Subject: Dial indicator with magnetic stand

We supply toolrooms and training workshops. Customers want one ready set for checking run-out and alignment: a plunger dial indicator on a switchable magnetic stand. We expect to sell 10,000 sets a year and need a works cost below 30 euros.

The indicator needs 10 mm of travel, 0.01 mm divisions, one pointer turn per millimetre and a count of whole turns. Error over the travel should stay within 0.02 mm, and measuring force below 1.5 N. The user must be able to set zero and lock it. To suit equipment already in use, it needs an 8 h6 stem, M2.5 contact points and a lug with a 6.5 mm hole.

The stand must sit on flat steel and on bars of 30 to 120 mm diameter. It must grip ground steel with at least 500 N and switch on and off by hand. Its upright screws into the base by M8, so that it interchanges with uprights in the field. It should carry the indicator at any level from 90 to 190 mm above the table and 100 mm out from the upright's axis. The last 5 mm must be adjustable without loosening anything. Once set, it must hold against 10 N on the indicator. It should also take other indicators, by an 8 mm stem or a 6.5 mm lug.

Limits are a 60 x 80 mm footprint including the switch, 260 mm height when folded, and 1.8 kg complete.

Expect oil, coolant mist and chips. Users will put 3 N m on whatever tightens the joints, 2 N m on the switch and 50 N on the end of the plunger.

The maker has machining, grinding, presswork, moulding and assembly, and gear hobs down to module 0.3. Regular suppliers cover castings, forgings, powder metal, extrusions, springs, magnets, heat treatment, plating and standard parts.

The designer's answer:

**What 10 N does to a tall stand**

With the arm upright at the top of the post and drawn out, the indicator sits about 296 mm above the base. There 10 N gives 3.0 N m at the post's foot, or about 3.5 N m with the weights. A 500 N grip on a 50 mm wide base resists 500 x 25 = 12.5 N m, so the joints are the harder problem.

**A strong grip that lets go**

1. *A magnet that turns between two iron poles.* A fixed 500 N magnet would need 500 x 25 / 230 = 54 N at the post's top to tip it off, and would collect chips all the time. An electromagnet needs a supply. A rotor magnetised across its diameter is short-circuited by each pole when off. A quarter turn sends the flux through the feet.

2. *Ferrite, for cost.* Neodymium would shrink the base, but the footprint allows a 31.2 x 48 mm ferrite rotor, which is cheaper. It turns in a 32 mm bore on two acetal guides. A wave washer supplies friction, and wings on the lever stop the turn at 90 degrees.

3. *A vee between two flat feet.* The feet are 6 mm wide and the vee is 150 degrees. A bar touches the flanks at its radius x sin 15°. Pole faces from 2.5 to 19 mm off centre therefore seat bars of about 20 to 146 mm.

**Reaching the work without bending away**

4. *A 12 mm post, 175 mm tall.* 1 N at its top bends it 0.0075 mm. The plunger's force changes by about 0.5 N over its travel, which costs 0.004 mm. A 10 mm post would double that, out of a 0.02 mm budget. This counts the post alone; the arm's own bending and its leverage on the post add to it and are still to be worked out.

5. *One knob for each clamp.* Separate screws for the post, the tilt and the arm would mean three to tighten at the main joint. Instead, the arm passes through a bolt and a sleeve. The knob draws the bolt, the bolt draws the arm onto the sleeve, and the sleeve closes a slit clamp on the post. 3 N m on M6 gives about 3 / (0.2 x 0.006) = 2,500 N. At friction 0.15 and 7.25 mm mean radius the sleeve holds 2.7 N m, against an estimated 2.3 N m. The indicator's holder uses the same principle. Bolts, sleeves and clamps are 42CrMo4.

**The last few millimetres**

6. *A sprung rocker in the arm.* A flexing neck is simpler. With the holder close in, 21 mm from the pivot, 5 mm of movement needs 0.24 rad. A neck 15 mm long and 1.5 mm thick, bent one way to stay on its screw, would strain 1.5 x 0.24 / 30 = 1.2%, about twice what hardened spring steel bears. Two sintered plates rocking on a pin avoid this. An M5 screw tilts them through 19 degrees, until their ends meet.

7. *A ring spring to take out play.* It is 20 mm wide, and its estimated 340 N acts 6 mm from the pin and holds 2.0 N m at mid-travel. It acts on the screw's side, so it keeps the plates on both pin and screw.

**Turning 1 mm into one revolution**

8. *Two gear stages.* Driving the pointer straight from the rack needs a pinion of 1 mm pitch circumference, 0.32 mm across. At module 0.3 even seven teeth measure 2.1 mm. The rack therefore drives 10 teeth, and a 66-tooth wheel drives the pointer's 7. One turn is 10 x π x 0.3 x 7 / 66 = 0.9996 mm, an error of 0.004 mm in 10 mm. A 65-tooth wheel would give 0.15 mm.

9. *A sprung 70-tooth wheel.* It carries the turn counter, and its hairspring keeps every mesh on one flank. The arbors run in six ruby jewels.

10. *A plunger stopped at both ends.* Its cap lands on the top guide going out. A 1.5 mm cross pin lands on the same guide going in, after 10.5 mm. The pin projects on one side only, so 50 N shears it at one section, 50 / 1.77 = 28 MPa. A slotted guide keeps the rack facing its pinion.

11. *A bezel with its own brake.* A waved wire between case and bezel holds the zero while it is set. A screw and shoe then lock it.

**Making 10,000 a year**

- Poles: sintered from iron powder. The zinc separator is die-cast between them, locking into dovetails without screws. The joined block is bored, painted and ground on feet and vee.
- Lever, cover, rotor guides, knobs and crystal: moulded. The lever's grip and the knobs have draft and are cored from behind. Knobs are moulded over their metal threads.
- Clamps: investment-cast, hardened and finished in the bore. Rocker plates: sintered, with the rod holes reamed.
- Post and rods: C45, turned, ground and chromed against coolant. The rods are riveted into the plates.
- Case and bezel: turned from aluminium tube and anodised. The stem and top-guide seats are reamed in one pass, so that they line up.
- Lug back: zinc die casting, milled on the lug.
- Plunger: stainless 420, hardened between its soft threaded ends, then ground.
- Movement plates, wheels and hands: blanked brass. Wheels and pinions are hobbed.
- Bought: magnet, jewels, wave washer, shim, knob inserts, contact ball, standard screws, nuts, washers and dowels, the plunger's cross pin and the lug stud's spring pin.

**Order of assembly**

1. Fit wave washer, shim and rotor in the finished base. Add cover and faceplate, and snap in the lever.
2. Screw in the post with its lock nut.
3. Rivet the rods into the rocker plates, glue the pin in the lower plate, spread the ring into its grooves and fit the fine screw.
4. Build the movement as a closed unit between plate and bridge.
5. Press both guides into the case; fit plunger, pin, cap and point.
6. Wind the hairspring, turn the movement into mesh, then dowel and screw it. One dowel lies in a slot pointing at the other, which absorbs spacing errors without losing the mesh.
7. Fit return spring, slotted guide, dial, counter hand, wire ring, bezel and scale ring. The pointer reaches over the scale ring, so it follows; then crystal, lock and back.
8. Stack the clamps on post and arm, and mount the indicator.

**Check against the brief**

- Travel, divisions, turn count: met; 10.5 mm, 100 divisions, counter at one tenth of pointer speed.
- Error within 0.02 mm: to be tested; gearing uses 0.004 mm.
- Measuring force: estimated 0.4 to 0.9 N; to be tested.
- Zero setting and lock: provided; holding force to be tested.
- 8 h6 stem, M2.5 point, 6.5 mm lug, M8 upright: met.
- Bars of 30 to 120 mm: met.
- 500 N grip: estimated 600 N; to be tested.
- Switching by hand: a lever gives the quarter turn, but the torque it needs isn't shown; to be worked out and measured.
- Level 90 to 190 mm: met, 79 to 219 mm with the main knob free to turn.
- 100 mm reach: met, 121 mm before the arm is drawn out.
- 5 mm fine setting: met where the plunger lies in the plane of rocking and its axis passes 16 mm or more from the pivot; 7 mm at 21 mm. Missed where it passes closer, as with the indicator turned inward on a holder near the plate. To ask the buyer before release: may users be left to bring the plunger into that plane, 16 mm or more from the pivot, before fine setting? A no would mean adding a slide at the holder, with its cost and its weight at the arm's end.
- Holding 10 N: estimated to hold at the rocker; to be tested. With the arm level and the holder at its end, the rocker sees about 1.37 N m. A ring only as wide as the plates, 15 mm, would hold this until backing off the screw had tilted the plates 4 degrees from the middle. Fully backed off it would hold 1.2 N m, about 8 N. The ring is therefore 20 mm wide, which gives 1.2 x 20 / 15 = 1.6 N m there; thickening it would strain it more. The fine screw turns harder for it. The ring's stress is still to be worked out and its hold tested. Of the screwed joints, only the main sleeve has a sum above; the rest are to be tested.
- Other indicators: met, but an 8 mm stem needs the lug stud's pin driven out first.
- Size and mass: met; 50 x 72.3 mm, 230 mm, about 1.6 kg.
- 3 N m, 2 N m and 50 N handling loads: to be tested.
- Oil, mist and chips: to be tested; the plunger runs dry on close fits, without a seal.
- Cost: not costed; it must be added up against the 30 euros before release. The ferrite magnet, sintered poles, cast-in separator and blanked plates serve it. Masking the hands and hubs for coating works against it.

design.py (build123d, millimetres) builds the pieces and their assembly, and ends with product, the parts list, where each made piece names the folder of its shop programs. Its other words: bodies: what moves as one, the first standing still; joins: how the copies of a body hold; joints: a tree, each at 0 in the pose drawn; stops: copies that meet at the end of a range; couples: gears, screws, belts and cables; followers: pushed along until they touch; springs: their two ends; order: each copy with the way it comes from, and how far; show: about six seconds of the product at work; stands: false if it is held, hung or bolted down; mounted: what a wall, door or bench holds; carries: the load of its use; yearly: how many are made in a year; spec: the ratings, loads, sizes and flows of such a product; turn: leaves its place by turning. Part 1 of 2:

FILE: design.py
"""Dial indicator, 0 to 10 mm by 0.01, on a switchable magnetic stand with fine adjustment."""
from math import acos, asin, cos, degrees, hypot, pi, radians, sin, tan

from build123d import *


def polar(radius, angle):
    return radius * cos(radians(angle)), radius * sin(radians(angle))


DRAFT = 1
PRESS = 0.03  # interference of pressed metal seats
PLAY = 0.05  # clearance of sliding and clamped seats
UP, DOWN = (Align.CENTER, Align.CENTER, Align.MIN), (Align.CENTER, Align.CENTER, Align.MAX)

# Base: z runs along the rotor toward the front, y is up
BASE_W, BASE_D, BASE_H, BASE_R = 50, 58, 55, 2
ROTOR_Z, FOOT, VEE = 30, 6, 150
BASE_EDGE, PUNCH_LAND = 0.7, 0.2  # rounded end edges are chamfers with a land for the punch
BASE_TOP, BASE_FRONT = BASE_H - ROTOR_Z, BASE_D / 2
BORE, WEB, CLOSURE, POST_BOSS = 32, 5, 2.1, 13
KEY_Y, KEY_NECK, KEY_W, KEY_DEPTH = 20, 3, 4.5, 1.5  # dovetails that lock the poles to the separator
VEE_TOP = (BASE_W / 2 - FOOT - WEB / 2) / tan(radians(VEE / 2)) - ROTOR_Z
WEB_FOOT = VEE_TOP + 0.8  # the separator ends short of the vee, where the grinding wheel runs out
MAGNET_D, MAGNET_FLATS, MAGNET_L = 31.2, 29.4, 48  # pulls about 600 N on ground steel
DRIVE_W, DRIVE_DEPTH, DOG_X = 3, 3, 8  # a groove across each end of the magnet takes two dogs of the guide
WAVE_D, WAVE_BORE, WAVE_T, WAVE_H, SHIM_T = 31.6, 26.4, 0.4, 1.6, 0.3  # 3 high when free
GUIDE_D, GUIDE_T, GUIDE_EAR, EAR_W, GUIDE_RECESS = 31.7, 3, 2.5, 6, 1.2
COVER_W, COVER_T, COVER_R, FACE_T, FACE_HOLE = 48, 2.5, 3.5, 0.5, 25
COVER_SCREW, COVER_SCREW_L = 2.5, 8
COVER_SCREWS = [(0, KEY_Y), (0, -KEY_Y)]
SWITCH_OFF, SWITCH_TURN = 45, 90
BLADE_T, BLADE_L, WINGS, COVER_HOLE = 3, 16, 24, 12  # the blade turns the rotor and its wings end the quarter turn
HOOK_X, HOOK_T, HOOK_W, BARB = 4.5, 1, 4, 0.5
DISC_D, DISC_T, DISC_STEP = 27.5, 3, 1
BAR_TAIL, BAR_NOSE, BAR_W, BAR_END, BAR_TIP, BAR_H, BAR_WALL = 15.5, 21.5, 9, 7, 6, 11, 2

# Post, clamps and knobs
POST_D, POST_H, POST_THREAD, POST_STUD, NUT_H = 12, 175, 8, 8, 6.8  # M8 x 1.25; the stud ends 1 short of the rotor's bore
ROD_D, ROD_SEAT, ROD_TOP, ROD_BOTTOM = 10, 8, 114, -38.5  # heights on the arm count from its bolt
ROD_PRESS, ROD_HEAD, ROD_SINK = 0.015, 9, 0.7  # a light fit spares the sintered rocker, and the rod's end is riveted over in a recess
END_TAPER, END_LAND = 0.4, 2.5
POST_CLAMP_W, POST_CLAMP_H, ARM_CLAMP_W, ARM_CLAMP_H, ARM_CLAMP_BACK = 15, 16, 14, 15, 8
REACH, LEG_END, SLIT, LEG_R, CLAMP_EDGE = 17, 7.5, 2, 0.8, 0.5
BOLT, BOLT_HOLE, BOLT_HEAD, BOLT_TIP, HEAD_GAP = 6, 6.6, 12.9, 20, 1.5
SLEEVE_D, SLEEVE_BORE, ARM_SLEEVE_L, HOLDER_SLEEVE_L = 16, 13, 21.5, 22
ARM_AT, HOLDER_AT, HOLE_PLAY = 10.5, 10.5, 0.2  # cross holes, from the clamp's cheek
PIN_HOLE, STUD_PIN, STUD_PIN_L = 3, 2.5, 12  # a spring pin through the lug's stud keeps it in the holder
WASHER_T = 1.6
KNOB_L, KNOB_W, KNOB_H, KNOB_TAPER, KNOB_WALL, KNOB_CROWN, KNOB_STEP = 48, 23, 13, 1, 2, 130, 0.8
HUB_D, HUB_L, INSERT_D, INSERT_L = 12, 4.5, 9, 10

# Fine adjustment: x counts from the rods' axis
ROCKER_W, ROCKER_T, ROCKER_GAP, ROCKER_Z = 15, 4.5, 3, 17
ROCKER_LEFT, ROCKER_RIGHT, FULCRUM_X, FINE_X = -27.5, 9, -6.8, -23
FULCRUM_D, FULCRUM_PLAY, GROOVE_W, GROOVE_DEPTH = 4, 0.04, 1.6, 0.6
WAIST_D, WAIST_L, WAIST_PLAY = 2.8, 8, 0.25  # the pin's waist straddles a land in each rocker and keeps them in line
RING_R, RING_T, RING_W, RING_HOLE = 11.5, 1.6, 20, 6.5  # wider than the rockers, to hold 10 N with the fine screw backed off
FINE_BOSS, FINE_BOSS_H = 8, 0.6  # lengthens the thread
RING_GAP = degrees(asin((ROCKER_GAP / 2 + ROCKER_T - GROOVE_DEPTH) / RING_R))
GROOVE_X = FINE_X + RING_R * cos(radians(RING_GAP))  # the ring's 340 N bear 6 from the fulcrum and hold 2 N m
FINE, FINE_PITCH, FINE_L, FINE_HEAD, FINE_HEAD_H = 5, 0.8, 30, 8, 3.5
THUMB_D, THUMB_RIM, THUMB_CONE, THUMB_NECK, THUMB_H, THUMB_COLLAR, THUMB_RIBS = 19.5, 5.5, 9.5, 12, 12.5, 8, 36
THUMB_SEAT = 11.5  # the bolt's head ends here

# Indicator: z runs from the plunger's axis toward the dial, y is up
CASE_D, CASE_BORE, CASE_REAR, CASE_FRONT = 55, 45, -7, 7.5
WIRE_Z, WIRE_D, WIRE_GROOVE, WIRE_ROOT, WIRE_SEAT = 5.7, 0.8, 0.9, 53, 55.6  # a waved wire between two grooves keeps the bezel on and brakes it
WIRE_LOBES, WIRE_GAP = 4, 4
SCREW_R, CASE_SCREW, CASE_SCREW_L = 24.5, 2, 5
PLATE_SCREWS = [polar(SCREW_R, angle) for angle in (0, 120, 240)]
BACK_SCREWS = [polar(SCREW_R, angle) for angle in (30, 150, 210, 330)]
DOWEL_ANGLES, DOWEL_D, DOWEL_L = (60, 180), 2, 6  # they fix the mesh of rack and pinion
DOWELS = [polar(SCREW_R, angle) for angle in DOWEL_ANGLES]
DOWEL_SLOT_L, DOWEL_SLOT_W, DOWEL_LINE = 2.6, DOWEL_D + 0.02, sum(DOWEL_ANGLES) / 2 - 90  # the second lies in a slot of the plate that points at the first
BACK_D, BACK_T, LUG_T, LUG_W, LUG_HOLE, LUG_Z = 54, 1.5, 5, 14, 6.5, -22  # standard lug, hole 6.5 at 11 or more behind the back
LUG_OFFSET, STUD_COLLAR, STUD_IN, STUD_THREAD, STUD_END = 18, 12, 8.5, 5, 32  # the shank lies on both walls of the sleeve
STUD_BORE, STUD_BORE_L = 6, 4  # its hollow end lies in the holder's open hole
STEM_D, STEM_END, TOP_END, STEM_SEAT, SEAT_L = 8, 49, 31, 6.5, 5.3  # stem 8 h6
STEM_IN = CASE_D / 2 - SEAT_L
PLUNGER_D, PLUNGER_END, STROKE, TIP_THREAD, TIP_STUD, TIP_DEPTH = 4.5, 61.5, 10.5, 2.5, 5, 6  # contact thread M2.5
PLUNGER_PLAY = 0.04
CAP_D, CAP_H, POINT_D, POINT_GRIP, POINT_L, POINT_END, BALL = 7, 4, 5, 2, 5.8, 3.3, 2.5
KNURL, RELIEF = 0.2, 1.3
LOCK_ANGLE, LOCK_Z, LOCK_D, LOCK_H, LOCK, LOCK_L = 45, 0, 8.5, 4, 3, 5
SHOE_W, SHOE_T, SHOE_HEEL, SHOE_TOE = 7, 0.5, 4.5, 5
BEZEL_D, BEZEL_REAR, BEZEL_FRONT, BEZEL_BORE = 59, 4.1, 13, 55.2
LAND_D, LAND_W, GRIP_W, BEZEL_FACE, BEZEL_RIBS = 57, 1, 4.5, 56, 180
LEDGE_D, CRYSTAL_SEAT = 52.5, 54.5
BEAD, BEAD_W, LEAD_IN = 0.25, 0.9, 0.4
CRYSTAL_T, CRYSTAL_RIM, CRYSTAL_RISE = 1.2, 2.3, 1
GATE_X = CRYSTAL_SEAT / 2 - 0.3  # a flat on the crystal's rim keeps the gate's vestige off the bezel
DIAL_D, DIAL_T, SCALE_BORE, SCALE_R, COUNTER_R, TICK_W, TICK_DEPTH = 38, 0.5, 33.5, 25.5, 4.9, 0.15, 0.3
TICKS = [4 if k % 5 == 0 else 2.5 for k in range(100)]
COUNTER_TICK, DIAL_HOLE = 0.8, 2.6
POINTER_L, POINTER_TAIL, POINTER_T, POINTER_ANGLE, HUB_CAP, HUB_SEAT = 24.5, 10, 0.3, 147, 3.5, 2
HAND_L, HAND_TAIL, HAND_CAP, HAND_SEAT = 4.6, 3, 2.5, 1.8
HUB_HOLE, RIVET_RIM, RIVET_H = 1, 0.2, 0.5
POINTER_TAPER, HAND_TAPER, TAPER_GRIP = 50, 30, 0.015  # each hub is pushed onto its taper, 1 in 50 or 30, until its mouth is this tight

# Movement
MODULE, PRESSURE_ANGLE, BACKLASH = 0.3, 20, 0.02
RACK_TEETH, WHEEL_TEETH, CENTRE_TEETH, TAKE_UP_TEETH = 10, 66, 7, 70  # 0.9996 mm a pointer turn, ten turns to one of the counter
RACK_SHIFT, CENTRE_SHIFT, CENTRE_D = 0.4, 0.5, 2.8
RACK_PITCH, RACK_X, RACK_GAPS = pi * MODULE, MODULE - PLUNGER_D / 2, range(-13, 3)
RACK_RATIO = 360 / (RACK_TEETH * RACK_PITCH)
ARBOR_X = RACK_X - MODULE * (RACK_TEETH / 2 + RACK_SHIFT)
ARBOR_ANGLE, TAKE_UP_ANGLE = degrees(acos(2 * ARBOR_X / MODULE / (WHEEL_TEETH + CENTRE_TEETH))), 251
ARBOR, TAKE_UP = polar(MODULE * (WHEEL_TEETH + CENTRE_TEETH) / 2, ARBOR_ANGLE), polar(MODULE * (TAKE_UP_TEETH + CENTRE_TEETH) / 2, TAKE_UP_ANGLE)
PLATE_D, PLATE_T, BRIDGE_D, BRIDGE_Z, SHEET = 54.8, 2, 44, 2.6, 1
PLATE_HOLE, PLATE_SINK, PINION_HOLE = 2.2, 4.5, 5
DIAL_Z = CASE_FRONT + PLATE_T
SCALE_Z = DIAL_Z + DIAL_T + 0.2
HAND_Z, POINTER_Z = 10.5, 11.8
JEWEL_D, JEWEL_HOLE, END_SHAKE = 3, 1.1, 0.05  # the end shake is set by pressing the jewels to depth
PIVOT = JEWEL_HOLE - 0.035
WHEEL_Z, WHEEL_SEAT, PINION_Z, CENTRE_W = 4.4, 2, -1.6, 2.2
WHEEL_HOLES, WHEEL_HOLE_D, WHEEL_HOLE_R = 4, 5, 5.3
PILLAR_D, PILLAR_SEAT, PILLAR_X, PILLAR_Y, SMALL_SCREW = 4, 3, 16.5, 8, 1.6
PILLARS = [(PILLAR_X, PILLAR_Y), (PILLAR_X, -PILLAR_Y), (-18.5, 0), (10, 15.5)]  # the first two also carry the slotted guide
SMALL_WASHER = (4, 1.7, 0.3)
COCK_Z, COCK_R, STUD_D, STUD_SEAT = -2.2, 2, 3, 2
COCK_PILLARS = [(ARBOR[0] - 5, ARBOR[1] + y) for y in (-4, 4)]
COCK_PLAN = [(ARBOR[0] + x, ARBOR[1] + y) for x, y in ((-7.5, -6.5), (-3, -6.5), (2.3, -2.3), (2.3, 2.3), (-3, 6.5), (-7.5, 6.5))]
FOOT_R, STEP_X, SLOT_Z = 2.6, 11, -5
PIN_D, PIN_L, PIN_END = 1.5, 8, -6.2  # a third of the plunger; its hole leaves 0.8 under the rack's roots
SLOT_W = PIN_D + 0.1
PIN_Y = STEM_IN - PIN_D / 2 - STROKE  # the pin ends the stroke on the top guide, right beside the plunger
ANCHOR, SPRING_Z, SPRING_D, SPRING_WIRE = (4.5, -12.8), -3.6, 2.4, 0.2
ANCHOR_D, ANCHOR_SEAT, ANCHOR_NECK = 3, 2, 2.5
SPRING_L = hypot(ANCHOR[0], PIN_Y - ANCHOR[1]) - (PIN_D + ANCHOR_SEAT) / 2
HAIR_T, HAIR_W, HAIR_Z, HAIR_NECK, HAIR_WRAP, COLLET_D, COLLET_H = 0.1, 0.5, 6.4, 2.4, 270, 3, 1.6
HAIR_COILS, HAIR_NEAR, HAIR_FAR = 9, 0.8, 1.2  # the pitch is wider opposite the stud, where the coils close up as they wind
HAIR_RADII = [(COLLET_D + PRESS + HAIR_T + k * (HAIR_NEAR + HAIR_FAR) + step) / 2 for k in range(HAIR_COILS) for step in (0, HAIR_NEAR)]
HAIR_EYE, HAIR_END, HAIR_TURN = (HAIR_NECK + PRESS + HAIR_T) / 2, HAIR_RADII[0] + HAIR_COILS * HAIR_NEAR, TAKE_UP_ANGLE - 90
HAIR_STUD = tuple(Vector(TAKE_UP) + polar(HAIR_END + HAIR_EYE, HAIR_TURN))[:2]

CLAMP_Z, SWING, TILT, ARM_TURN, HOLDER_Z, ROLL, MAIN_KNOB, HOLDER_KNOB = 110.5, 6, -3, 4, 79.5, 1, 4, 19

# Turned outlines, as (radius, z) along the axis
POST = [(3.2, -POST_STUD), (POST_THREAD / 2, 0.8 - POST_STUD), (POST_THREAD / 2, NUT_H - 2), (3.2, NUT_H - 2), (3.2, NUT_H), ((POST_D - PLAY) / 2, NUT_H),
        ((POST_D - PLAY) / 2, POST_H - END_LAND), (POST_D / 2 - END_TAPER, POST_H)]
CAP = [(0.9, -TIP_STUD), (TIP_THREAD / 2, 0.35 - TIP_STUD), (TIP_THREAD / 2, -RELIEF), (0.9, -RELIEF), (0.9, 0), (CAP_D / 2, 0), (CAP_D / 2, CAP_H - 0.3), (CAP_D / 2 - 0.3, CAP_H)]
POINT = [*CAP[:5], (POINT_D / 2, 0), (POINT_D / 2, POINT_GRIP), (POINT_D / 2 - 0.3, POINT_GRIP), (POINT_END / 2, POINT_L)]
LOCK_SCREW = [(1.1, -LOCK_L), (LOCK / 2, 0.4 - LOCK_L), (LOCK / 2, -RELIEF), (1.1, -RELIEF), (1.1, 0), (LOCK_D / 2, 0), (LOCK_D / 2, LOCK_H - 0.3), (LOCK_D / 2 - 0.3, LOCK_H)]
LUG_FACE = LUG_OFFSET - LUG_T / 2
LUG_STUD = [(STEM_D / 2 - 0.5, -STUD_IN), ((STEM_D - PLAY) / 2, 0.5 - STUD_IN), ((STEM_D - PLAY) / 2, SLEEVE_D / 2 + 0.2), (STUD_COLLAR / 2, SLEEVE_D / 2 + 0.2), (STUD_COLLAR / 2, LUG_FACE),
            (LUG_HOLE / 2 - PLAY, LUG_FACE), (LUG_HOLE / 2 - PLAY, LUG_FACE + 4), (1.9, LUG_FACE + 4), (1.9, LUG_FACE + 5.5), (STUD_THREAD / 2, LUG_FACE + 5.5), (STUD_THREAD / 2, STUD_END - 0.6), (1.9, STUD_END)]
CASE = [(CASE_D / 2 - 0.4, CASE_REAR), (CASE_D / 2, CASE_REAR + 0.4), (CASE_D / 2, CASE_FRONT)]
BEZEL = [(LAND_D / 2, BEZEL_REAR), (LAND_D / 2, BEZEL_REAR + LAND_W), (BEZEL_D / 2, BEZEL_REAR + LAND_W), (BEZEL_D / 2, BEZEL_FRONT - 2.5), (BEZEL_FACE / 2, BEZEL_FRONT)]
BRIDGE_FACE = BRIDGE_Z + SHEET
PILLAR = [((PILLAR_SEAT - PRESS) / 2, BRIDGE_Z + 0.1), ((PILLAR_SEAT - PRESS) / 2, BRIDGE_FACE), (PILLAR_D / 2, BRIDGE_FACE), (PILLAR_D / 2, CASE_FRONT),
          ((PILLAR_SEAT + PRESS) / 2, CASE_FRONT), ((PILLAR_SEAT + PRESS) / 2, DIAL_Z - 0.2)]
SPRING_ANCHOR = [(r, SPRING_Z + z) for r, z in ((ANCHOR_D / 2, -2), (ANCHOR_D / 2, -ANCHOR_NECK / 2), (ANCHOR_SEAT / 2, -ANCHOR_NECK / 2), (ANCHOR_SEAT / 2, ANCHOR_NECK / 2), (ANCHOR_D / 2, ANCHOR_NECK / 2))]
SPRING_ANCHOR += [(ANCHOR_D / 2, BRIDGE_Z), ((ANCHOR_SEAT + PRESS) / 2, BRIDGE_Z), ((ANCHOR_SEAT + PRESS) / 2, BRIDGE_FACE)]
STUD_FIT, LEAD = (STUD_SEAT + PRESS) / 2, 0.2
COCK_PILLAR = [(STUD_FIT - LEAD / 2, COCK_Z - SHEET - LEAD), (STUD_FIT, COCK_Z - SHEET), (STUD_FIT, COCK_Z), (STUD_D / 2, COCK_Z),
               (STUD_D / 2, BRIDGE_Z), (STUD_FIT, BRIDGE_Z), (STUD_FIT, BRIDGE_FACE), (STUD_FIT - LEAD / 2, BRIDGE_FACE + LEAD)]
HAIRSPRING_STUD = [(HAIR_NECK / 2 - LEAD / 2, HAIR_Z - HAIR_W), (HAIR_NECK / 2, HAIR_Z - HAIR_W + LEAD), (HAIR_NECK / 2, HAIR_Z + HAIR_W / 2), (STUD_D / 2, HAIR_Z + HAIR_W / 2),
                   (STUD_D / 2, CASE_FRONT), (STUD_FIT, CASE_FRONT), (STUD_FIT, DIAL_Z - 2 * LEAD), (STUD_FIT - LEAD / 2, DIAL_Z - LEAD)]
FULCRUM_R = (FULCRUM_D - FULCRUM_PLAY) / 2
FULCRUM_END = [(WAIST_D / 2, WAIST_L / 2), (FULCRUM_R, WAIST_L / 2), (FULCRUM_R, ROCKER_W / 2 - LEAD), (FULCRUM_R - LEAD, ROCKER_W / 2)]
FULCRUM_PIN = [(r, -z) for r, z in FULCRUM_END[::-1]] + FULCRUM_END


def tip_radius(teeth, shift):
    return MODULE * (teeth / 2 + 1 + shift)


def steps(start, *lengths):
    """Outline of a stepped arbor from (diameter, end) pairs."""
    ends = [start, *(z for _, z in lengths)]
    return [(d / 2, z) for k, (d, _) in enumerate(lengths) for z in ends[k:k + 2]]


def hand_seat(z, taper):
    """The end of a pivot, tapered for the hub of a hand at z."""
    start, end = z - RIVET_H - taper * (PIVOT - HUB_HOLE - TAPER_GRIP), z + 0.7
    return [(PIVOT / 2, FRONT_SHOULDER), (PIVOT / 2, start), ((PIVOT - (end - start) / taper) / 2, end)]


REAR_PIVOT, FRONT_SHOULDER = (PIVOT, BRIDGE_FACE + END_SHAKE), CASE_FRONT - END_SHAKE
RACK_PINION = steps(COCK_Z - SHEET, (PIVOT, COCK_Z + END_SHAKE), (WHEEL_SEAT, PINION_Z), (2 * tip_radius(RACK_TEETH, RACK_SHIFT), WHEEL_Z),
                    (WHEEL_SEAT + PRESS, FRONT_SHOULDER), (PIVOT, CASE_FRONT + SHEET))
CENTRE_PINION = steps(BRIDGE_Z, REAR_PIVOT, (CENTRE_D, REAR_PIVOT[1] + CENTRE_W), (1.6, FRONT_SHOULDER)) + hand_seat(POINTER_Z, POINTER_TAPER)
TAKE_UP_ARBOR = steps(BRIDGE_Z, REAR_PIVOT, (2.8, WHEEL_Z), (WHEEL_SEAT + PRESS, FRONT_SHOULDER)) + hand_seat(HAND_Z, HAND_TAPER)


def rod_outline(length):
    r, seat, floor = (ROD_D - PLAY) / 2, (ROD_SEAT + ROD_PRESS) / 2, ROD_SINK - ROCKER_T
    return [(ROD_HEAD / 2, 0.1 - ROCKER_T), (ROD_HEAD / 2, floor), (seat, floor), (seat, 0), (r, 0), (r, length - END_LAND), (ROD_D / 2 - END_TAPER, length)]


def hub_outline(cap, seat):
    rivet, shank = seat / 2 + RIVET_RIM, seat / 2 - 0.01
    return [(rivet, -RIVET_H), (rivet, 0), (shank, 0), (shank, POINTER_T), (cap / 2, POINTER_T), (cap / 2, 0.6), (cap / 2 - 0.3, 0.9)]


def bolt_outline(clamp_w, sleeve_l):
    head, end, tip, relief = HEAD_GAP, sleeve_l, -clamp_w / 2 - BOLT_TIP, -clamp_w + 3
    return [(2.3, tip), (BOLT / 2, tip + 0.7), (BOLT / 2, relief - 2), (2.3, relief - 2), (2.3, relief), (BOLT / 2, relief), (BOLT / 2, head),
            (BOLT_HEAD / 2, head), (BOLT_HEAD / 2, end - 0.5), (BOLT_HEAD / 2 - 0.5, end)]


def sleeve_outline(length):
    return [(SLEEVE_D / 2, 0), (SLEEVE_D / 2, length - 1), (SLEEVE_D / 2 - 0.8, length)]


def bush_outline(end, bevel):
    seat = (STEM_SEAT + PRESS) / 2
    return [(seat - 0.2, STEM_IN), (seat, STEM_IN + 0.5), (seat, CASE_D / 2), (STEM_D / 2, CASE_D / 2), (STEM_D / 2, end - bevel), (STEM_D / 2 - bevel, end)]


UPPER_ROD = rod_outline(ROD_TOP - ROCKER_Z - ROCKER_GAP / 2 - ROCKER_T)
LOWER_ROD = rod_outline(ROCKER_Z - ROCKER_GAP / 2 - ROCKER_T - ROD_BOTTOM)
ARM_BOLT, HOLDER_BOLT = bolt_outline(POST_CLAMP_W, ARM_SLEEVE_L), bolt_outline(ARM_CLAMP_W, HOLDER_SLEEVE_L)
ARM_SLEEVE, HOLDER_SLEEVE = sleeve_outline(ARM_SLEEVE_L), sleeve_outline(HOLDER_SLEEVE_L)
STEM, TOP_GUIDE = bush_outline(STEM_END, 1.2), bush_outline(TOP_END, 0.2)

POINTER_HUB, COUNTER_HUB = hub_outline(HUB_CAP, HUB_SEAT), hub_outline(HAND_CAP, HAND_SEAT)


# Features that several pieces share
def turned(outline, bore=0):
    with BuildPart() as part:
        with BuildSketch(Plane.XZ):
            Polygon((bore / 2, outline[0][1]), *outline, (bore / 2, outline[-1][1]), align=None)
        revolve(axis=Axis.Z)
    return part.part

def knurl(d, start, end, count, depth=KNURL):
    """The grooves of a straight knurl."""
    with BuildPart() as grooves:
        with BuildSketch(Plane.XY.offset(start)):
            with PolarLocations(d / 2, count):
                RegularPolygon(depth, 4)
        extrude(amount=end - start)
    return grooves.part


def gear(teeth, shift, tip):
    """Involute outline with a tooth on +x."""
    angle = radians(PRESSURE_ANGLE)
    base, root = MODULE * teeth / 2 * cos(angle), tip_radius(teeth, shift) - 2.25 * MODULE

    def flank(r, side, k):
        roll = acos(min(1, base / r))
        half = (pi / 2 + 2 * shift * tan(angle) - BACKLASH / MODULE) / teeth + tan(angle) - angle - tan(roll) + roll
        return Vector(r, 0).rotate(Axis.Z, degrees(side * half) + 360 * k / teeth)

    with BuildLine() as tooth:
        for side in (-1, 1):
            ThreePointArc(*(flank(r, side, 0) for r in (root, (root + tip) / 2, tip)))
        RadiusArc(flank(tip, -1, 0), flank(tip, 1, 0), -tip)
        RadiusArc(flank(root, 1, 0), flank(root, -1, 1), -root)
    with BuildSketch() as outline:
        make_face([edge.rotate(Axis.Z, 360 * k / teeth) for k in range(teeth) for edge in tooth.edges()])
    return outline.sketch


def dovetails():
    with BuildSketch() as keys:
        with Locations(*COVER_SCREWS):
            Polygon((0, -KEY_NECK / 2), (WEB / 2, -KEY_NECK / 2), (WEB / 2 + KEY_DEPTH, -KEY_W / 2), (WEB / 2 + KEY_DEPTH, KEY_W / 2), (WEB / 2, KEY_NECK / 2), (0, KEY_NECK / 2), align=None)
        fillet(keys.vertices().group_by(Axis.X)[-1], KEY_DEPTH / 4)
        mirror(about=Plane.YZ)
    return keys.sketch


# Base
def pole_section(sole_stock=0, bore_stock=0):
    with BuildSketch() as section:
        Polygon((WEB / 2, VEE_TOP - sole_stock), (BASE_W / 2 - FOOT, -ROTOR_Z - sole_stock), (BASE_W / 2, -ROTOR_Z - sole_stock), (BASE_W / 2, BASE_TOP), (WEB / 2, BASE_TOP), align=None)
        fillet(section.vertices().group_by(Axis.X)[-1].sort_by(Axis.Y)[-1], BASE_R)
        Circle(BORE / 2 - bore_stock, mode=Mode.SUBTRACT)
        add(dovetails(), mode=Mode.SUBTRACT)
    return section.sketch


def base_outside():
    with BuildPart() as block:
        for z, inset, length, taper in ((0, 0, BASE_FRONT - BASE_EDGE, 0), (BASE_FRONT - BASE_EDGE, PUNCH_LAND, BASE_EDGE, 45)):
            with BuildSketch(Plane.XY.offset(z)), Locations((0, BASE_TOP - BASE_H)):
                RectangleRounded(BASE_W - 2 * inset, 2 * (BASE_H - inset), BASE_R - inset)
            extrude(amount=length, taper=taper)
        mirror(about=Plane.XY)
    return block.part


def make_pole_block(*stock):
    with BuildPart() as pole:
        extrude(pole_section(*stock), amount=BASE_FRONT, both=True)
        add(base_outside(), mode=Mode.INTERSECT)
        with BuildSketch(Plane.XZ):  # room for the post's boss
            Circle(POST_BOSS / 2)
        extrude(amount=-BASE_TOP, mode=Mode.SUBTRACT)
    return pole.part


def separator_casting(bore_stock=0):
    r = BORE / 2 - bore_stock
    with BuildPart() as casting:
        with BuildSketch():
            with Locations((0, (BASE_TOP + WEB_FOOT) / 2)):
                Rectangle(WEB, BASE_TOP - WEB_FOOT)
            add(dovetails())
            Circle(r)
        extrude(amount=BASE_FRONT, both=True)
        with BuildSketch(Plane.XZ):
            Circle(POST_BOSS / 2)
        extrude(amount=-BASE_TOP)
        add(base_outside(), mode=Mode.INTERSECT)
        floor = CLOSURE - BASE_FRONT
        with Locations((0, 0, floor)):
            Cylinder(r, BASE_D, align=UP, mode=Mode.SUBTRACT)
        with BuildSketch(Plane.YZ):  # the webs draw back from the bore toward the front
            Polygon((-r, floor), (r, floor), (r + 0.6, BASE_FRONT), (-r - 0.6, BASE_FRONT), align=None)
        extrude(amount=WEB / 2, both=True, mode=Mode.SUBTRACT)
    return casting.part


def make_separator():
    with BuildPart() as separator:
        add(separator_casting())
        with BuildSketch(Plane.XZ):
            Circle(POST_THREAD / 2)
        extrude(amount=-BASE_TOP, mode=Mode.SUBTRACT)
        with Locations(Plane.XY.offset(BASE_FRONT)), Locations(*COVER_SCREWS):
            Hole(COVER_SCREW / 2, COVER_SCREW_L - 1)
    return separator.part


def make_magnet():
    with BuildPart() as magnet:  # poles on +y and -y
        Cylinder(MAGNET_D / 2, MAGNET_L, align=UP)
        Box(MAGNET_FLATS, MAGNET_D, MAGNET_L, align=UP, mode=Mode.INTERSECT)
        with Locations((0, 0, 0), (0, 0, MAGNET_L)):
            Box(MAGNET_D, DRIVE_W, 2 * DRIVE_DEPTH, mode=Mode.SUBTRACT)
    return magnet.part


def make_rotor_guide():
    with BuildPart() as guide:
        with BuildSketch():
            Circle(GUIDE_D / 2)
            Rectangle(BLADE_T + 0.2, BLADE_L + 0.2, rotation=SWITCH_OFF, mode=Mode.SUBTRACT)
            Rectangle(2 * HOOK_X + 0.1, HOOK_W + 0.6, rotation=SWITCH_OFF, mode=Mode.SUBTRACT)
        extrude(amount=GUIDE_T)
        Box(2 * (HOOK_X + 2 * BARB), HOOK_W + 0.6, GUIDE_RECESS, rotation=(0, 0, SWITCH_OFF), align=UP, mode=Mode.SUBTRACT)  # the lever's barbs catch here
        with BuildSketch():  # ears over the magnet's flats and dogs in its groove centre it both ways; the dogs drive it
            Circle(GUIDE_D / 2 - 0.05)
            Rectangle(GUIDE_D, EAR_W, mode=Mode.INTERSECT)
            Rectangle(MAGNET_FLATS + 0.2, GUIDE_D, mode=Mode.SUBTRACT)
            Rectangle(MAGNET_FLATS + 1, DRIVE_W - 0.1)
            Rectangle(2 * DOG_X, GUIDE_D, mode=Mode.SUBTRACT)
        extrude(amount=-GUIDE_EAR)
    return guide.part


def make_front_cover():
    with BuildSketch() as sweep:  # what the lever's wings sweep
        Polygon((0, 0), polar(WINGS, -SWITCH_TURN / 2), polar(WINGS, SWITCH_TURN / 2), align=None)
        Rectangle(2 * WINGS, BLADE_T + 0.04, rotation=SWITCH_TURN / 2)
        Rectangle(2 * WINGS, BLADE_T + 0.04, rotation=-SWITCH_TURN / 2)
        mirror(about=Plane.YZ)
        Circle(FACE_HOLE / 2, mode=Mode.INTERSECT)
        Circle(COVER_HOLE / 2)
    with BuildPart() as cover:
        with BuildSketch():
            RectangleRounded(COVER_W, COVER_W, COVER_R)
            add(sweep.sketch, mode=Mode.SUBTRACT)
        extrude(amount=COVER_T)
        with Locations(Plane.XY.offset(COVER_T)), Locations(*COVER_SCREWS):
            CounterSinkHole(1.45, 2.8, counter_sink_angle=90)
    return cover.part


def make_faceplate():
    with BuildPart() as plate:
        with BuildSketch():
            RectangleRounded(COVER_W, COVER_W, COVER_R)
            Circle(FACE_HOLE / 2, mode=Mode.SUBTRACT)
        extrude(amount=FACE_T)
    return plate.part


LEVER_Z = COVER_T + FACE_T + 0.3
BLADE_H, CATCH = LEVER_Z + GUIDE_T - 0.2, LEVER_Z + GUIDE_T - GUIDE_RECESS + 0.1
POCKET_X = HOOK_X + 2


def make_switch_lever():
    with BuildPart() as lever:
        with BuildSketch() as grip:  # the grip, its nose on +x
            with BuildLine():
                right = ThreePointArc((-BAR_TAIL, -BAR_END / 2), (0, -BAR_W / 2), (BAR_NOSE, -BAR_TIP / 2))
                left = ThreePointArc((BAR_NOSE, BAR_TIP / 2), (0, BAR_W / 2), (-BAR_TAIL, BAR_END / 2))
                Line(right @ 1, left @ 0)
                Line(left @ 1, right @ 0)
            make_face()
            fillet(grip.vertices(), 1.5)
        extrude(amount=BAR_H)
        draft(lever.faces().sort_by(Axis.Z)[1:-1], Plane.XY, DRAFT)
        with Locations((0, 0, BAR_H - 90)):
            Cylinder(90, 2 * BAR_W, rotation=(90, 0, 0), mode=Mode.INTERSECT)
        fillet(lever.faces().sort_by(Axis.Z)[-1].edges(), 0.8)
        Cylinder(DISC_D / 2, DISC_T - DISC_STEP, align=UP)
        Cylinder(DISC_D / 2 - DISC_STEP, DISC_T, align=UP)
        Box(BLADE_T, WINGS, LEVER_Z - 0.3, align=DOWN)
        Box(BLADE_T, BLADE_L, BLADE_H, align=DOWN)
        with BuildSketch(Plane.XZ):  # two hooks snap into the rotor's guide
            Polygon((HOOK_X - HOOK_T, 0), (HOOK_X - HOOK_T, -BLADE_H), (HOOK_X, -BLADE_H), (HOOK_X + BARB, -CATCH - 0.2), (HOOK_X + BARB, -CATCH), (HOOK_X, -CATCH), (HOOK_X, 0), align=None)
            mirror(about=Plane.YZ)
        extrude(amount=HOOK_W / 2, both=True)
        for side, end in ((1, BAR_NOSE), (-1, BAR_TAIL)):  # cored from behind
            for inner, outer, width, roof in ((BLADE_T / 2, HOOK_X - HOOK_T, BAR_W - 2 * BAR_WALL, 1.5 * BAR_WALL), (POCKET_X, end - BAR_WALL, BAR_END - BAR_WALL - 1.5, 2 * BAR_WALL)):
                with BuildSketch(), Locations((side * (inner + outer) / 2, 0)):
                    RectangleRounded(outer - inner, width, 0.6)
                extrude(amount=BAR_H - roof, taper=DRAFT, mode=Mode.SUBTRACT)
    return lever.part


# Post, clamps and arm
def make_post():
    return turned(POST)


def clamp_blank(width, height, back, corner, bore):
    """Slit clamp about z, its legs toward -y."""
    with BuildPart() as blank:
        with BuildSketch() as plan:
            with Locations((0, back)):
                Rectangle(width, back + REACH + LEG_END, align=(Align.CENTER, Align.MAX))
            fillet(plan.vertices().group_by(Axis.Y)[-1], corner)
            fillet(plan.vertices().group_by(Axis.Y)[0], LEG_R)
        extrude(amount=height / 2, both=True)
        chamfer(blank.edges().filter_by(Plane.XY), CLAMP_EDGE)
        Hole(bore / 2)
        Box(SLIT, 2 * REACH, height, align=(Align.CENTER, Align.MAX, Align.CENTER), mode=Mode.SUBTRACT)
    return blank.part


POST_CLAMP = (POST_CLAMP_W, POST_CLAMP_H, 8, 7)
ARM_CLAMP = (ARM_CLAMP_W, ARM_CLAMP_H, ARM_CLAMP_BACK, 1.5)


def clamp(sizes, bore):
    with BuildPart() as part:
        add(clamp_blank(*sizes, bore))
        with Locations(Plane.YZ), Locations((-REACH, 0)):
            Hole(BOLT_HOLE / 2)
    return part.part


def make_post_clamp():
    return clamp(POST_CLAMP, POST_D)


def make_arm_clamp():
    return clamp(ARM_CLAMP, ROD_D)


def cross_holes(at, d, side):
    """Bolt and sleeve bear on opposite sides of what lies in their holes."""
    return at + side * (HOLE_PLAY + PLAY) / 2, d + HOLE_PLAY


ARM_BOLT_HOLE, ARM_SLEEVE_HOLE = cross_holes(ARM_AT, ROD_D, -1), cross_holes(ARM_AT, ROD_D, 1)
HOLDER_BOLT_HOLE, HOLDER_SLEEVE_HOLE = cross_holes(HOLDER_AT, STEM_D, -1), cross_holes(HOLDER_AT, STEM_D, 1)  # takes the lug's stud, or an 8 mm stem


def cross_drilled(blank, hole, pin_hole=False):
    with BuildPart() as part:
        add(blank)
        with Locations(Plane.YZ), Locations((0, hole[0])):
            Hole(hole[1] / 2)
        if pin_hole:
            with Locations(Plane.XZ), Locations((0, hole[0])):
                Hole(PIN_HOLE / 2)
    return part.part


def make_arm_bolt():
    return cross_drilled(turned(ARM_BOLT), ARM_BOLT_HOLE)


def make_arm_sleeve():
    return cross_drilled(turned(ARM_SLEEVE, SLEEVE_BORE), ARM_SLEEVE_HOLE)


def make_holder_bolt():
    return cross_drilled(turned(HOLDER_BOLT), HOLDER_BOLT_HOLE, True)


def make_holder_sleeve():
    return cross_drilled(turned(HOLDER_SLEEVE, SLEEVE_BORE), HOLDER_SLEEVE_HOLE, True)


def make_lug_stud():
    with BuildPart() as stud:
        add(turned(LUG_STUD))
        with Locations((0, 0, -STUD_IN)):
            Cylinder(STUD_BORE / 2, STUD_BORE_L, align=UP, mode=Mode.SUBTRACT)
        with Locations(Plane.XZ):
            Hole(STUD_PIN / 2)
    return stud.part


def make_knob():
    top = HUB_L + KNOB_H
    with BuildPart() as knob:
        for z, less in ((HUB_L, 0), (top + 1, KNOB_TAPER)):
            with BuildSketch(Plane.XY.offset(z)):
                Ellipse(KNOB_L / 2 - less, KNOB_W / 2 - less)
        loft()
        with Locations((0, 0, top - KNOB_CROWN)):
            Cylinder(KNOB_CROWN, 2 * KNOB_W, rotation=(90, 0, 0), mode=Mode.INTERSECT)
        fillet(knob.faces().sort_by(Axis.Z)[-1].edges(), 1.2)
        for z, less in ((HUB_L, KNOB_WALL), (top - KNOB_WALL - 1, KNOB_WALL + KNOB_TAPER)):
            with BuildSketch(Plane.XY.offset(z)):
                Ellipse(KNOB_L / 2 - less, KNOB_W / 2 - less)
        loft(mode=Mode.SUBTRACT)
        with BuildSketch(Plane.XY.offset(HUB_L)):  # a step runs round inside the rim
            Ellipse(KNOB_L / 2 - KNOB_WALL + KNOB_STEP, KNOB_W / 2 - KNOB_WALL + KNOB_STEP)
        extrude(amount=KNOB_STEP, mode=Mode.SUBTRACT)
        Cone(HUB_D / 2, HUB_D / 2 + 0.3, top - KNOB_WALL, align=UP)
        fillet(knob.faces().filter_by(Plane.XY).sort_by(Axis.Z)[-1].edges(), KNOB_WALL / 3)
        Cylinder(INSERT_D / 2, INSERT_L, align=UP, mode=Mode.SUBTRACT)
        Cone(BOLT_HOLE / 2, BOLT_HOLE / 2 - 0.2, top - KNOB_WALL - 1, align=UP, mode=Mode.SUBTRACT)
    return knob.part


def make_upper_rod():
    return turned(UPPER_ROD)


def make_lower_rod():
    return turned(LOWER_ROD)


def rocker_blank(boss=False):
    """z counts from the fulcrum's axis."""
    inner, outer = ROCKER_GAP / 2, ROCKER_GAP / 2 + ROCKER_T
    with BuildPart() as rocker:
        with BuildSketch(Plane.XY.offset(inner)):
            with Locations(((ROCKER_LEFT + ROCKER_RIGHT) / 2, 0)):
                RectangleRounded(ROCKER_RIGHT - ROCKER_LEFT, ROCKER_W, 1.5)
        extrude(amount=ROCKER_T)
        with Locations(*[(FULCRUM_X, side * (WAIST_L + ROCKER_W - WAIST_PLAY) / 2) for side in (-1, 1)]):  # a seat for each end of the pin
            Cylinder(FULCRUM_D / 2, ROCKER_W, rotation=(90, 0, 0), mode=Mode.SUBTRACT)
        with BuildSketch(Plane.XZ), Locations((GROOVE_X, outer)):  # the ring's edge rocks in a vee
            Polygon((-GROOVE_DEPTH, 0), (0, -GROOVE_DEPTH), (GROOVE_W, 0), align=None)
        extrude(amount=ROCKER_W, both=True, mode=Mode.SUBTRACT)
        with Locations((0, 0, inner)):
            Cone(ROD_HEAD / 2 + 0.3, ROD_HEAD / 2 + 0.2, ROD_SINK, align=UP, mode=Mode.SUBTRACT)
        if boss:
            with Locations((FINE_X, 0, outer)):
                Cone(FINE_BOSS / 2, FINE_BOSS / 2 - 0.3, FINE_BOSS_H, align=UP)
    return rocker.part


def make_upper_rocker():
    with BuildPart() as rocker:
        add(rocker_blank())
        Hole(ROD_SEAT / 2)
    return rocker.part


def make_lower_rocker():
    with BuildPart() as rocker:
        add(rocker_blank(boss=True))
        Hole(ROD_SEAT / 2)
        with Locations((FINE_X, 0)):
            Hole(FINE / 2)
    return rocker.part


def make_fulcrum_pin():
    return turned(FULCRUM_PIN)


def make_ring_spring():
    with BuildPart() as ring:
        with BuildSketch(Plane.XZ.rotated((0, 0, RING_GAP))):
            with Locations((RING_R + RING_T / 2, 0)):
                Rectangle(RING_T, RING_W)
        revolve(axis=Axis.Z, revolution_arc=360 - 2 * RING_GAP)
        with BuildSketch(Plane.XZ):
            Circle(RING_HOLE / 2)
        extrude(amount=2 * RING_R, mode=Mode.SUBTRACT)
    return ring.part


def make_fine_knob():
    with BuildPart() as knob:
        add(turned([(THUMB_D / 2 - 0.6, 0), (THUMB_D / 2 - 0.1, 0.5), (THUMB_D / 2, THUMB_RIM), (THUMB_D / 2 - 0.5, THUMB_RIM), (THUMB_NECK / 2 + 0.4, THUMB_CONE), (THUMB_NECK / 2, THUMB_CONE),
                    (THUMB_NECK / 2 - 0.1, THUMB_H - 0.5), (THUMB_NECK / 2 - 0.6, THUMB_H), (THUMB_COLLAR / 2, THUMB_H), (THUMB_COLLAR / 2 - 0.2, THUMB_H + 1.5)]))
        with PolarLocations(THUMB_D / 2, THUMB_RIBS, start_angle=180 / THUMB_RIBS):
            Cone(0.55, 0.35, THUMB_RIM, align=UP, mode=Mode.SUBTRACT)
        Cone(THUMB_D / 2 - 2.5, THUMB_D / 2 - 5, THUMB_RIM, align=UP, mode=Mode.SUBTRACT)  # cored from below
        with Locations((0, 0, THUMB_SEAT)):
            add(make_fine_screw().rotate(Axis.X, 180), mode=Mode.SUBTRACT)
    return knob.part


# Indicator
def make_case():
    with BuildPart() as case:
        add(turned(CASE))
        with BuildSketch(Plane.XY.offset(WIRE_Z)):
            Circle(CASE_D)
            Circle(WIRE_ROOT / 2, mode=Mode.SUBTRACT)
        extrude(amount=WIRE_GROOVE / 2, both=True, mode=Mode.SUBTRACT)
        Hole(CASE_BORE / 2)
        with Locations(Plane.XZ):
            Hole(STEM_SEAT / 2)
        with BuildSketch(Plane.YZ.rotated((0, 0, LOCK_ANGLE))), Locations((0, LOCK_Z)):
            Circle(LOCK / 2)
        extrude(amount=CASE_D, mode=Mode.SUBTRACT)
        for z, screws in ((CASE_FRONT, PLATE_SCREWS), (CASE_REAR, BACK_SCREWS)):
            with Locations((0, 0, z)), Locations(*screws):
                Cylinder(CASE_SCREW / 2, 2 * (CASE_SCREW_L - 0.5), mode=Mode.SUBTRACT)
        with Locations(*DOWELS):  # through, so that a punch can drive the dowels out
            Hole(DOWEL_D / 2)
    return case.part


def back_casting(stock):
    with BuildPart() as back:
        with BuildSketch(Plane.YZ):
            with Locations((0, LUG_Z)):
                Circle(LUG_W / 2)
            with Locations((0, CASE_REAR - BACK_T / 2)):
                Rectangle(LUG_W + 4, BACK_T)
            make_hull()
        extrude(amount=LUG_T / 2 + stock, both=True)
        with Locations((0, 0, CASE_REAR)):
            Cylinder(BACK_D / 2, BACK_T, align=DOWN)
        with Locations(*BACK_SCREWS):
            Hole(CASE_SCREW / 2 + 0.15)
    return back.part


def make_lug_back():
    with BuildPart() as back:
        add(back_casting(0))
        with Locations(Plane.YZ), Locations((0, LUG_Z)):
            Hole(LUG_HOLE / 2)
    return back.part


def make_stem():
    return turned(STEM, PLUNGER_D)


def make_top_guide():
    return turned(TOP_GUIDE, PLUNGER_D)

def make_plunger():
    """Along z, with its rack toward -x."""
    with BuildPart() as plunger:
        add(turned([((PLUNGER_D - PLUNGER_PLAY) / 2, -PLUNGER_END), ((PLUNGER_D - PLUNGER_PLAY) / 2, TOP_END)]))
        with BuildSketch(Plane.XZ):
            half, slope = RACK_PITCH / 4 + BACKLASH / 2, MODULE * tan(radians(PRESSURE_ANGLE))
            with Locations(*[(RACK_X, ARBOR[1] + k * RACK_PITCH) for k in RACK_GAPS]):
                Polygon((-MODULE, -half - slope), (1.25 * MODULE, 1.25 * slope - half), (1.25 * MODULE, half - 1.25 * slope), (-MODULE, half + slope), align=None)
        extrude(amount=PLUNGER_D, both=True, mode=Mode.SUBTRACT)
        with Locations((0, 0, TOP_END), (0, 0, -PLUNGER_END)):
            Cylinder(TIP_THREAD / 2, 2 * TIP_DEPTH, mode=Mode.SUBTRACT)
        with Locations(Plane.XZ), Locations((0, PIN_Y)):
            Hole(PIN_D / 2)
    return plunger.part


def knurled(outline, d, length, count):
    with BuildPart() as part:
        add(turned(outline))
        add(knurl(d, 0, length, count), mode=Mode.SUBTRACT)
    return part.part


def make_top_cap():
    return knurled(CAP, CAP_D, CAP_H, 28)


def make_lock_screw():
    return knurled(LOCK_SCREW, LOCK_D, LOCK_H, 30)


BALL_Z = POINT_L - 0.25


def make_contact_point():
    with BuildPart() as point:
        add(knurled(POINT, POINT_D, POINT_GRIP, 20))
        with Locations((0, 0, POINT_L)):
            Hole(BALL / 2, POINT_L - BALL_Z + BALL / 2)
    return point.part


def make_lock_shoe():
    """The toe, on +x, lies on the bezel and the heel stands on the case."""
    with BuildPart() as shoe:
        with BuildSketch(Plane.XZ) as side:
            heel = (CASE_D - LAND_D) / 2
            Polygon((SHOE_TOE, 0), (SHOE_TOE, SHOE_T), (-SHOE_HEEL, SHOE_T), (-SHOE_HEEL, heel), (SHOE_T - SHOE_HEEL, heel), (SHOE_T - SHOE_HEEL, 0), align=None)
            fillet(side.vertices().group_by(Axis.X)[1].sort_by(Axis.Y)[-1], SHOE_T)
            fillet(side.vertices().group_by(Axis.X)[0].sort_by(Axis.Y)[-1], 2 * SHOE_T)
        extrude(amount=SHOE_W / 2, both=True)
        fillet(shoe.edges().filter_by(Axis.Z).group_by(Axis.X)[-1], 1.5)
        Hole(LOCK / 2 + 0.1)
    return shoe.part


def make_bezel():
    with BuildPart() as bezel:
        add(turned(BEZEL))
        add(knurl(BEZEL_D, BEZEL_REAR, BEZEL_REAR + GRIP_W, BEZEL_RIBS, 0.25), mode=Mode.SUBTRACT)
        Hole(LEDGE_D / 2)
        for d, z, align in ((BEZEL_BORE, DIAL_Z + END_SHAKE, DOWN), (CRYSTAL_SEAT, SCALE_Z, UP)):
            with Locations((0, 0, z)):
                Cylinder(d / 2, BEZEL_FRONT, align=align, mode=Mode.SUBTRACT)
        with Locations((0, 0, WIRE_Z)):  # the wire's lobes snap into this groove
            Cylinder(WIRE_SEAT / 2, WIRE_GROOVE, mode=Mode.SUBTRACT)
        with Locations((0, 0, BEZEL_REAR)):
            Cone(BEZEL_BORE / 2 + LEAD_IN, BEZEL_BORE / 2, 1.5 * LEAD_IN, align=UP, mode=Mode.SUBTRACT)
        with Locations((0, 0, SCALE_Z + DIAL_T)):  # and the crystal's bead into this one
            Cylinder(CRYSTAL_SEAT / 2 + BEAD + PLAY, BEAD_W, align=UP, mode=Mode.SUBTRACT)
    return bezel.part


WIRE_IN, WIRE_OUT, WIRE_ARC = (WIRE_ROOT + WIRE_D) / 2, (WIRE_SEAT - WIRE_D) / 2, 180 / WIRE_LOBES
WIRE_SHIFT = (WIRE_OUT - WIRE_IN) / 2 / (1 - cos(radians(WIRE_ARC / 2)))
WIRE_FLAT, WIRE_LOBE = WIRE_IN + WIRE_SHIFT, WIRE_OUT - WIRE_SHIFT
WIRE_END = (WIRE_FLAT, WIRE_ARC / 2 - WIRE_GAP)
WIRE_ARCS = [WIRE_END, *([(WIRE_LOBE, WIRE_ARC), (WIRE_FLAT, WIRE_ARC)] * WIRE_LOBES)[:-1], WIRE_END]
WIRE_START = Plane(Vector(polar(WIRE_FLAT, WIRE_GAP)) - (WIRE_SHIFT, 0), polar(-1, WIRE_GAP), polar(1, WIRE_GAP + 90))


def make_bezel_spring():
    """An open ring: its flat arcs lie in the case's groove, and its lobes press into the bezel's."""
    with BuildPart() as spring:
        with BuildLine() as path:
            end, heading = WIRE_START.origin, WIRE_START.z_dir
            for radius, angle in WIRE_ARCS:
                arc = JernArc(end, heading, radius, angle)
                end, heading = arc @ 1, arc % 1
        with BuildSketch(WIRE_START):
            Circle(WIRE_D / 2)
        sweep(path=path.wire())
    return spring.part


def make_crystal():
    r, inner = CRYSTAL_SEAT / 2, CRYSTAL_SEAT / 2 - CRYSTAL_T
    with BuildPart() as crystal:
        with BuildSketch(Plane.XZ) as section:
            with BuildLine():
                top = CRYSTAL_RIM + CRYSTAL_RISE + 0.5
                outside = TangentArc((0, top), (r - 0.6, CRYSTAL_RIM + 0.5), tangent=(1, 0))
                inside = TangentArc((0, top - CRYSTAL_T), (inner, CRYSTAL_RIM + 0.5 - CRYSTAL_T), tangent=(1, 0))
                Polyline(outside @ 1, (r, CRYSTAL_RIM - 0.2), (r, BEAD_W), (r + BEAD, BEAD_W), (r + BEAD, 0.6), (r, 0), (inner, 0), inside @ 1)
                Line(outside @ 0, inside @ 0)
            make_face()
        revolve(axis=Axis.Z)
        split(bisect_by=Plane.YZ.offset(GATE_X), keep=Keep.BOTTOM)
    return crystal.part


def make_scale_ring():
    with BuildPart() as ring:
        Cylinder(CRYSTAL_SEAT / 2 - PLAY, DIAL_T, align=UP)
        Hole(SCALE_BORE / 2)
        with BuildSketch(Plane.XY.offset(DIAL_T)):
            for length, place in zip(TICKS, PolarLocations(SCALE_R, len(TICKS), start_angle=90)):
                with Locations(place):
                    Rectangle(length, TICK_W, align=(Align.MAX, Align.CENTER))
        extrude(amount=-TICK_DEPTH, mode=Mode.SUBTRACT)
    return ring.part


def make_dial():
    with BuildPart() as dial:
        Cylinder(DIAL_D / 2, DIAL_T, align=UP)
        with Locations((0, 0), TAKE_UP):
            Hole(DIAL_HOLE / 2)
        with BuildSketch(Plane.XY.offset(DIAL_T)), Locations(TAKE_UP):
            Circle(COUNTER_R + TICK_W / 2)
            Circle(COUNTER_R - TICK_W / 2, mode=Mode.SUBTRACT)
            with PolarLocations(COUNTER_R - COUNTER_TICK / 2, 10, start_angle=90):
                Rectangle(COUNTER_TICK, TICK_W)
        extrude(amount=-TICK_DEPTH, mode=Mode.SUBTRACT)
    return dial.part


def hand(length, tail, cap, hole, tip):
    with BuildPart() as part:
        with BuildSketch():
            Polygon((0, -0.5), (length, -tip / 2), (length, tip / 2), (0, 0.5), align=None)
            with Locations((-tail / 2, 0)):
                SlotOverall(tail, 1.2)
            Circle(cap / 2 + 0.15)
            Circle(hole / 2, mode=Mode.SUBTRACT)
        extrude(amount=POINTER_T)
    return part.part


def make_pointer():
    return hand(POINTER_L, POINTER_TAIL, HUB_CAP, HUB_SEAT, 0.3)


def make_counter_hand():
    return hand(HAND_L, HAND_TAIL, HAND_CAP, HAND_SEAT, 0.5)


def make_pointer_hub():
    return turned(POINTER_HUB, HUB_HOLE)


def make_counter_hub():
    return turned(COUNTER_HUB, HUB_HOLE)


# Movement
PLATE_SEATS = [(JEWEL_D, [(0, 0), ARBOR, TAKE_UP]), (PILLAR_SEAT, PILLARS), (STUD_SEAT, [HAIR_STUD]), (DOWEL_D, DOWELS[:1])]
BRIDGE_SEATS = [(JEWEL_D, [(0, 0), TAKE_UP]), (PILLAR_SEAT, PILLARS), (ANCHOR_SEAT, [ANCHOR]), (STUD_SEAT, COCK_PILLARS)]
COCK_SEATS = [(JEWEL_D, [ARBOR]), (STUD_SEAT, COCK_PILLARS)]


def make_main_plate():
    with BuildPart() as plate:
        Cylinder(PLATE_D / 2, PLATE_T, align=UP)
        for d, places in PLATE_SEATS:
            with Locations(*places):
                Hole(d / 2)
        with BuildSketch(), Locations(DOWELS[1]):
            SlotOverall(DOWEL_SLOT_L, DOWEL_SLOT_W, rotation=DOWEL_LINE)
        extrude(amount=PLATE_T, mode=Mode.SUBTRACT)
        with Locations(Plane.XY.offset(PLATE_T)), Locations(*PLATE_SCREWS):
            CounterSinkHole(PLATE_HOLE / 2, PLATE_SINK / 2, counter_sink_angle=90)
    return plate.part


def make_bridge():
    with BuildPart() as bridge:
        Cylinder(BRIDGE_D / 2, SHEET, align=UP)
        for d, places in (*BRIDGE_SEATS, (PINION_HOLE, [ARBOR])):
            with Locations(*places):
                Hole(d / 2)
    return bridge.part


def make_cock():
    """Stands on the bridge and carries the rack pinion's rear jewel."""
    with BuildPart() as cock:
        with BuildSketch() as outline:
            Polygon(*COCK_PLAN, align=None)
            fillet(outline.vertices(), COCK_R)
        extrude(amount=SHEET)
        for d, places in COCK_SEATS:
            with Locations(*places):
                Hole(d / 2)
    return cock.part


def make_cock_pillar():
    return turned(COCK_PILLAR)


FOOT_Y, SLIDE_END, GUIDE_HOLE = PILLAR_Y + FOOT_R, CASE_BORE / 2 - 0.6, SMALL_SCREW + 0.4  # wide holes let the fork be set so that the rack faces its pinion
SLIDE_PLAN = [(PILLAR_X + FOOT_R, -FOOT_Y), (PILLAR_X + FOOT_R, FOOT_Y), (8, FOOT_Y), (3.7, SLIDE_END), (-3.7, SLIDE_END), (-3.7, 4), (7, -FOOT_Y)]
FORK_ROOT = PIN_Y - PIN_D


def make_slotted_guide():
    """Steps over the plunger; its fork guides the pin."""
    with BuildPart() as guide:
        with BuildSketch(Plane.XZ) as side:
            foot, far = BRIDGE_Z - SHEET, SLOT_Z - SHEET
            Polygon((CASE_BORE, BRIDGE_Z), (STEP_X, BRIDGE_Z), (STEP_X, SLOT_Z), (-CASE_BORE, SLOT_Z), (-CASE_BORE, far), (STEP_X + SHEET, far), (STEP_X + SHEET, foot), (CASE_BORE, foot), align=None)
            near, beyond = (corners.sort_by(Axis.Y) for corners in side.vertices().group_by(Axis.X)[1:3])
            fillet([near[1], beyond[0]], 2 * SHEET)
            fillet([near[0], beyond[1]], SHEET)
        extrude(amount=CASE_BORE, both=True)
        with BuildSketch() as outline:
            Polygon(*SLIDE_PLAN, align=None)
            fillet(outline.vertices(), 2)
            with Locations((0, SLIDE_END)):
                SlotOverall(2 * (SLIDE_END - FORK_ROOT), SLOT_W, rotation=90, mode=Mode.SUBTRACT)
            with Locations(*PILLARS[:2]):
                Circle(GUIDE_HOLE / 2, mode=Mode.SUBTRACT)
        extrude(amount=CASE_BORE, both=True, mode=Mode.INTERSECT)
    return guide.part


def make_pillar():
    return turned(PILLAR, SMALL_SCREW)


def pinion(outline, teeth, shift, start, width):
    with BuildPart() as part:
        add(turned(outline))
        with BuildSketch(Plane.XY.offset(start)):
            Circle(PILLAR_D)
            add(gear(teeth, shift, max(r for r, _ in outline)), mode=Mode.SUBTRACT)
        extrude(amount=width, mode=Mode.SUBTRACT)
    return part.part


def make_rack_pinion():
    return pinion(RACK_PINION, RACK_TEETH, RACK_SHIFT, PINION_Z, WHEEL_Z - PINION_Z)


def make_centre_pinion():
    return pinion(CENTRE_PINION, CENTRE_TEETH, CENTRE_SHIFT, REAR_PIVOT[1], CENTRE_W)


def make_take_up_arbor():
    return turned(TAKE_UP_ARBOR)
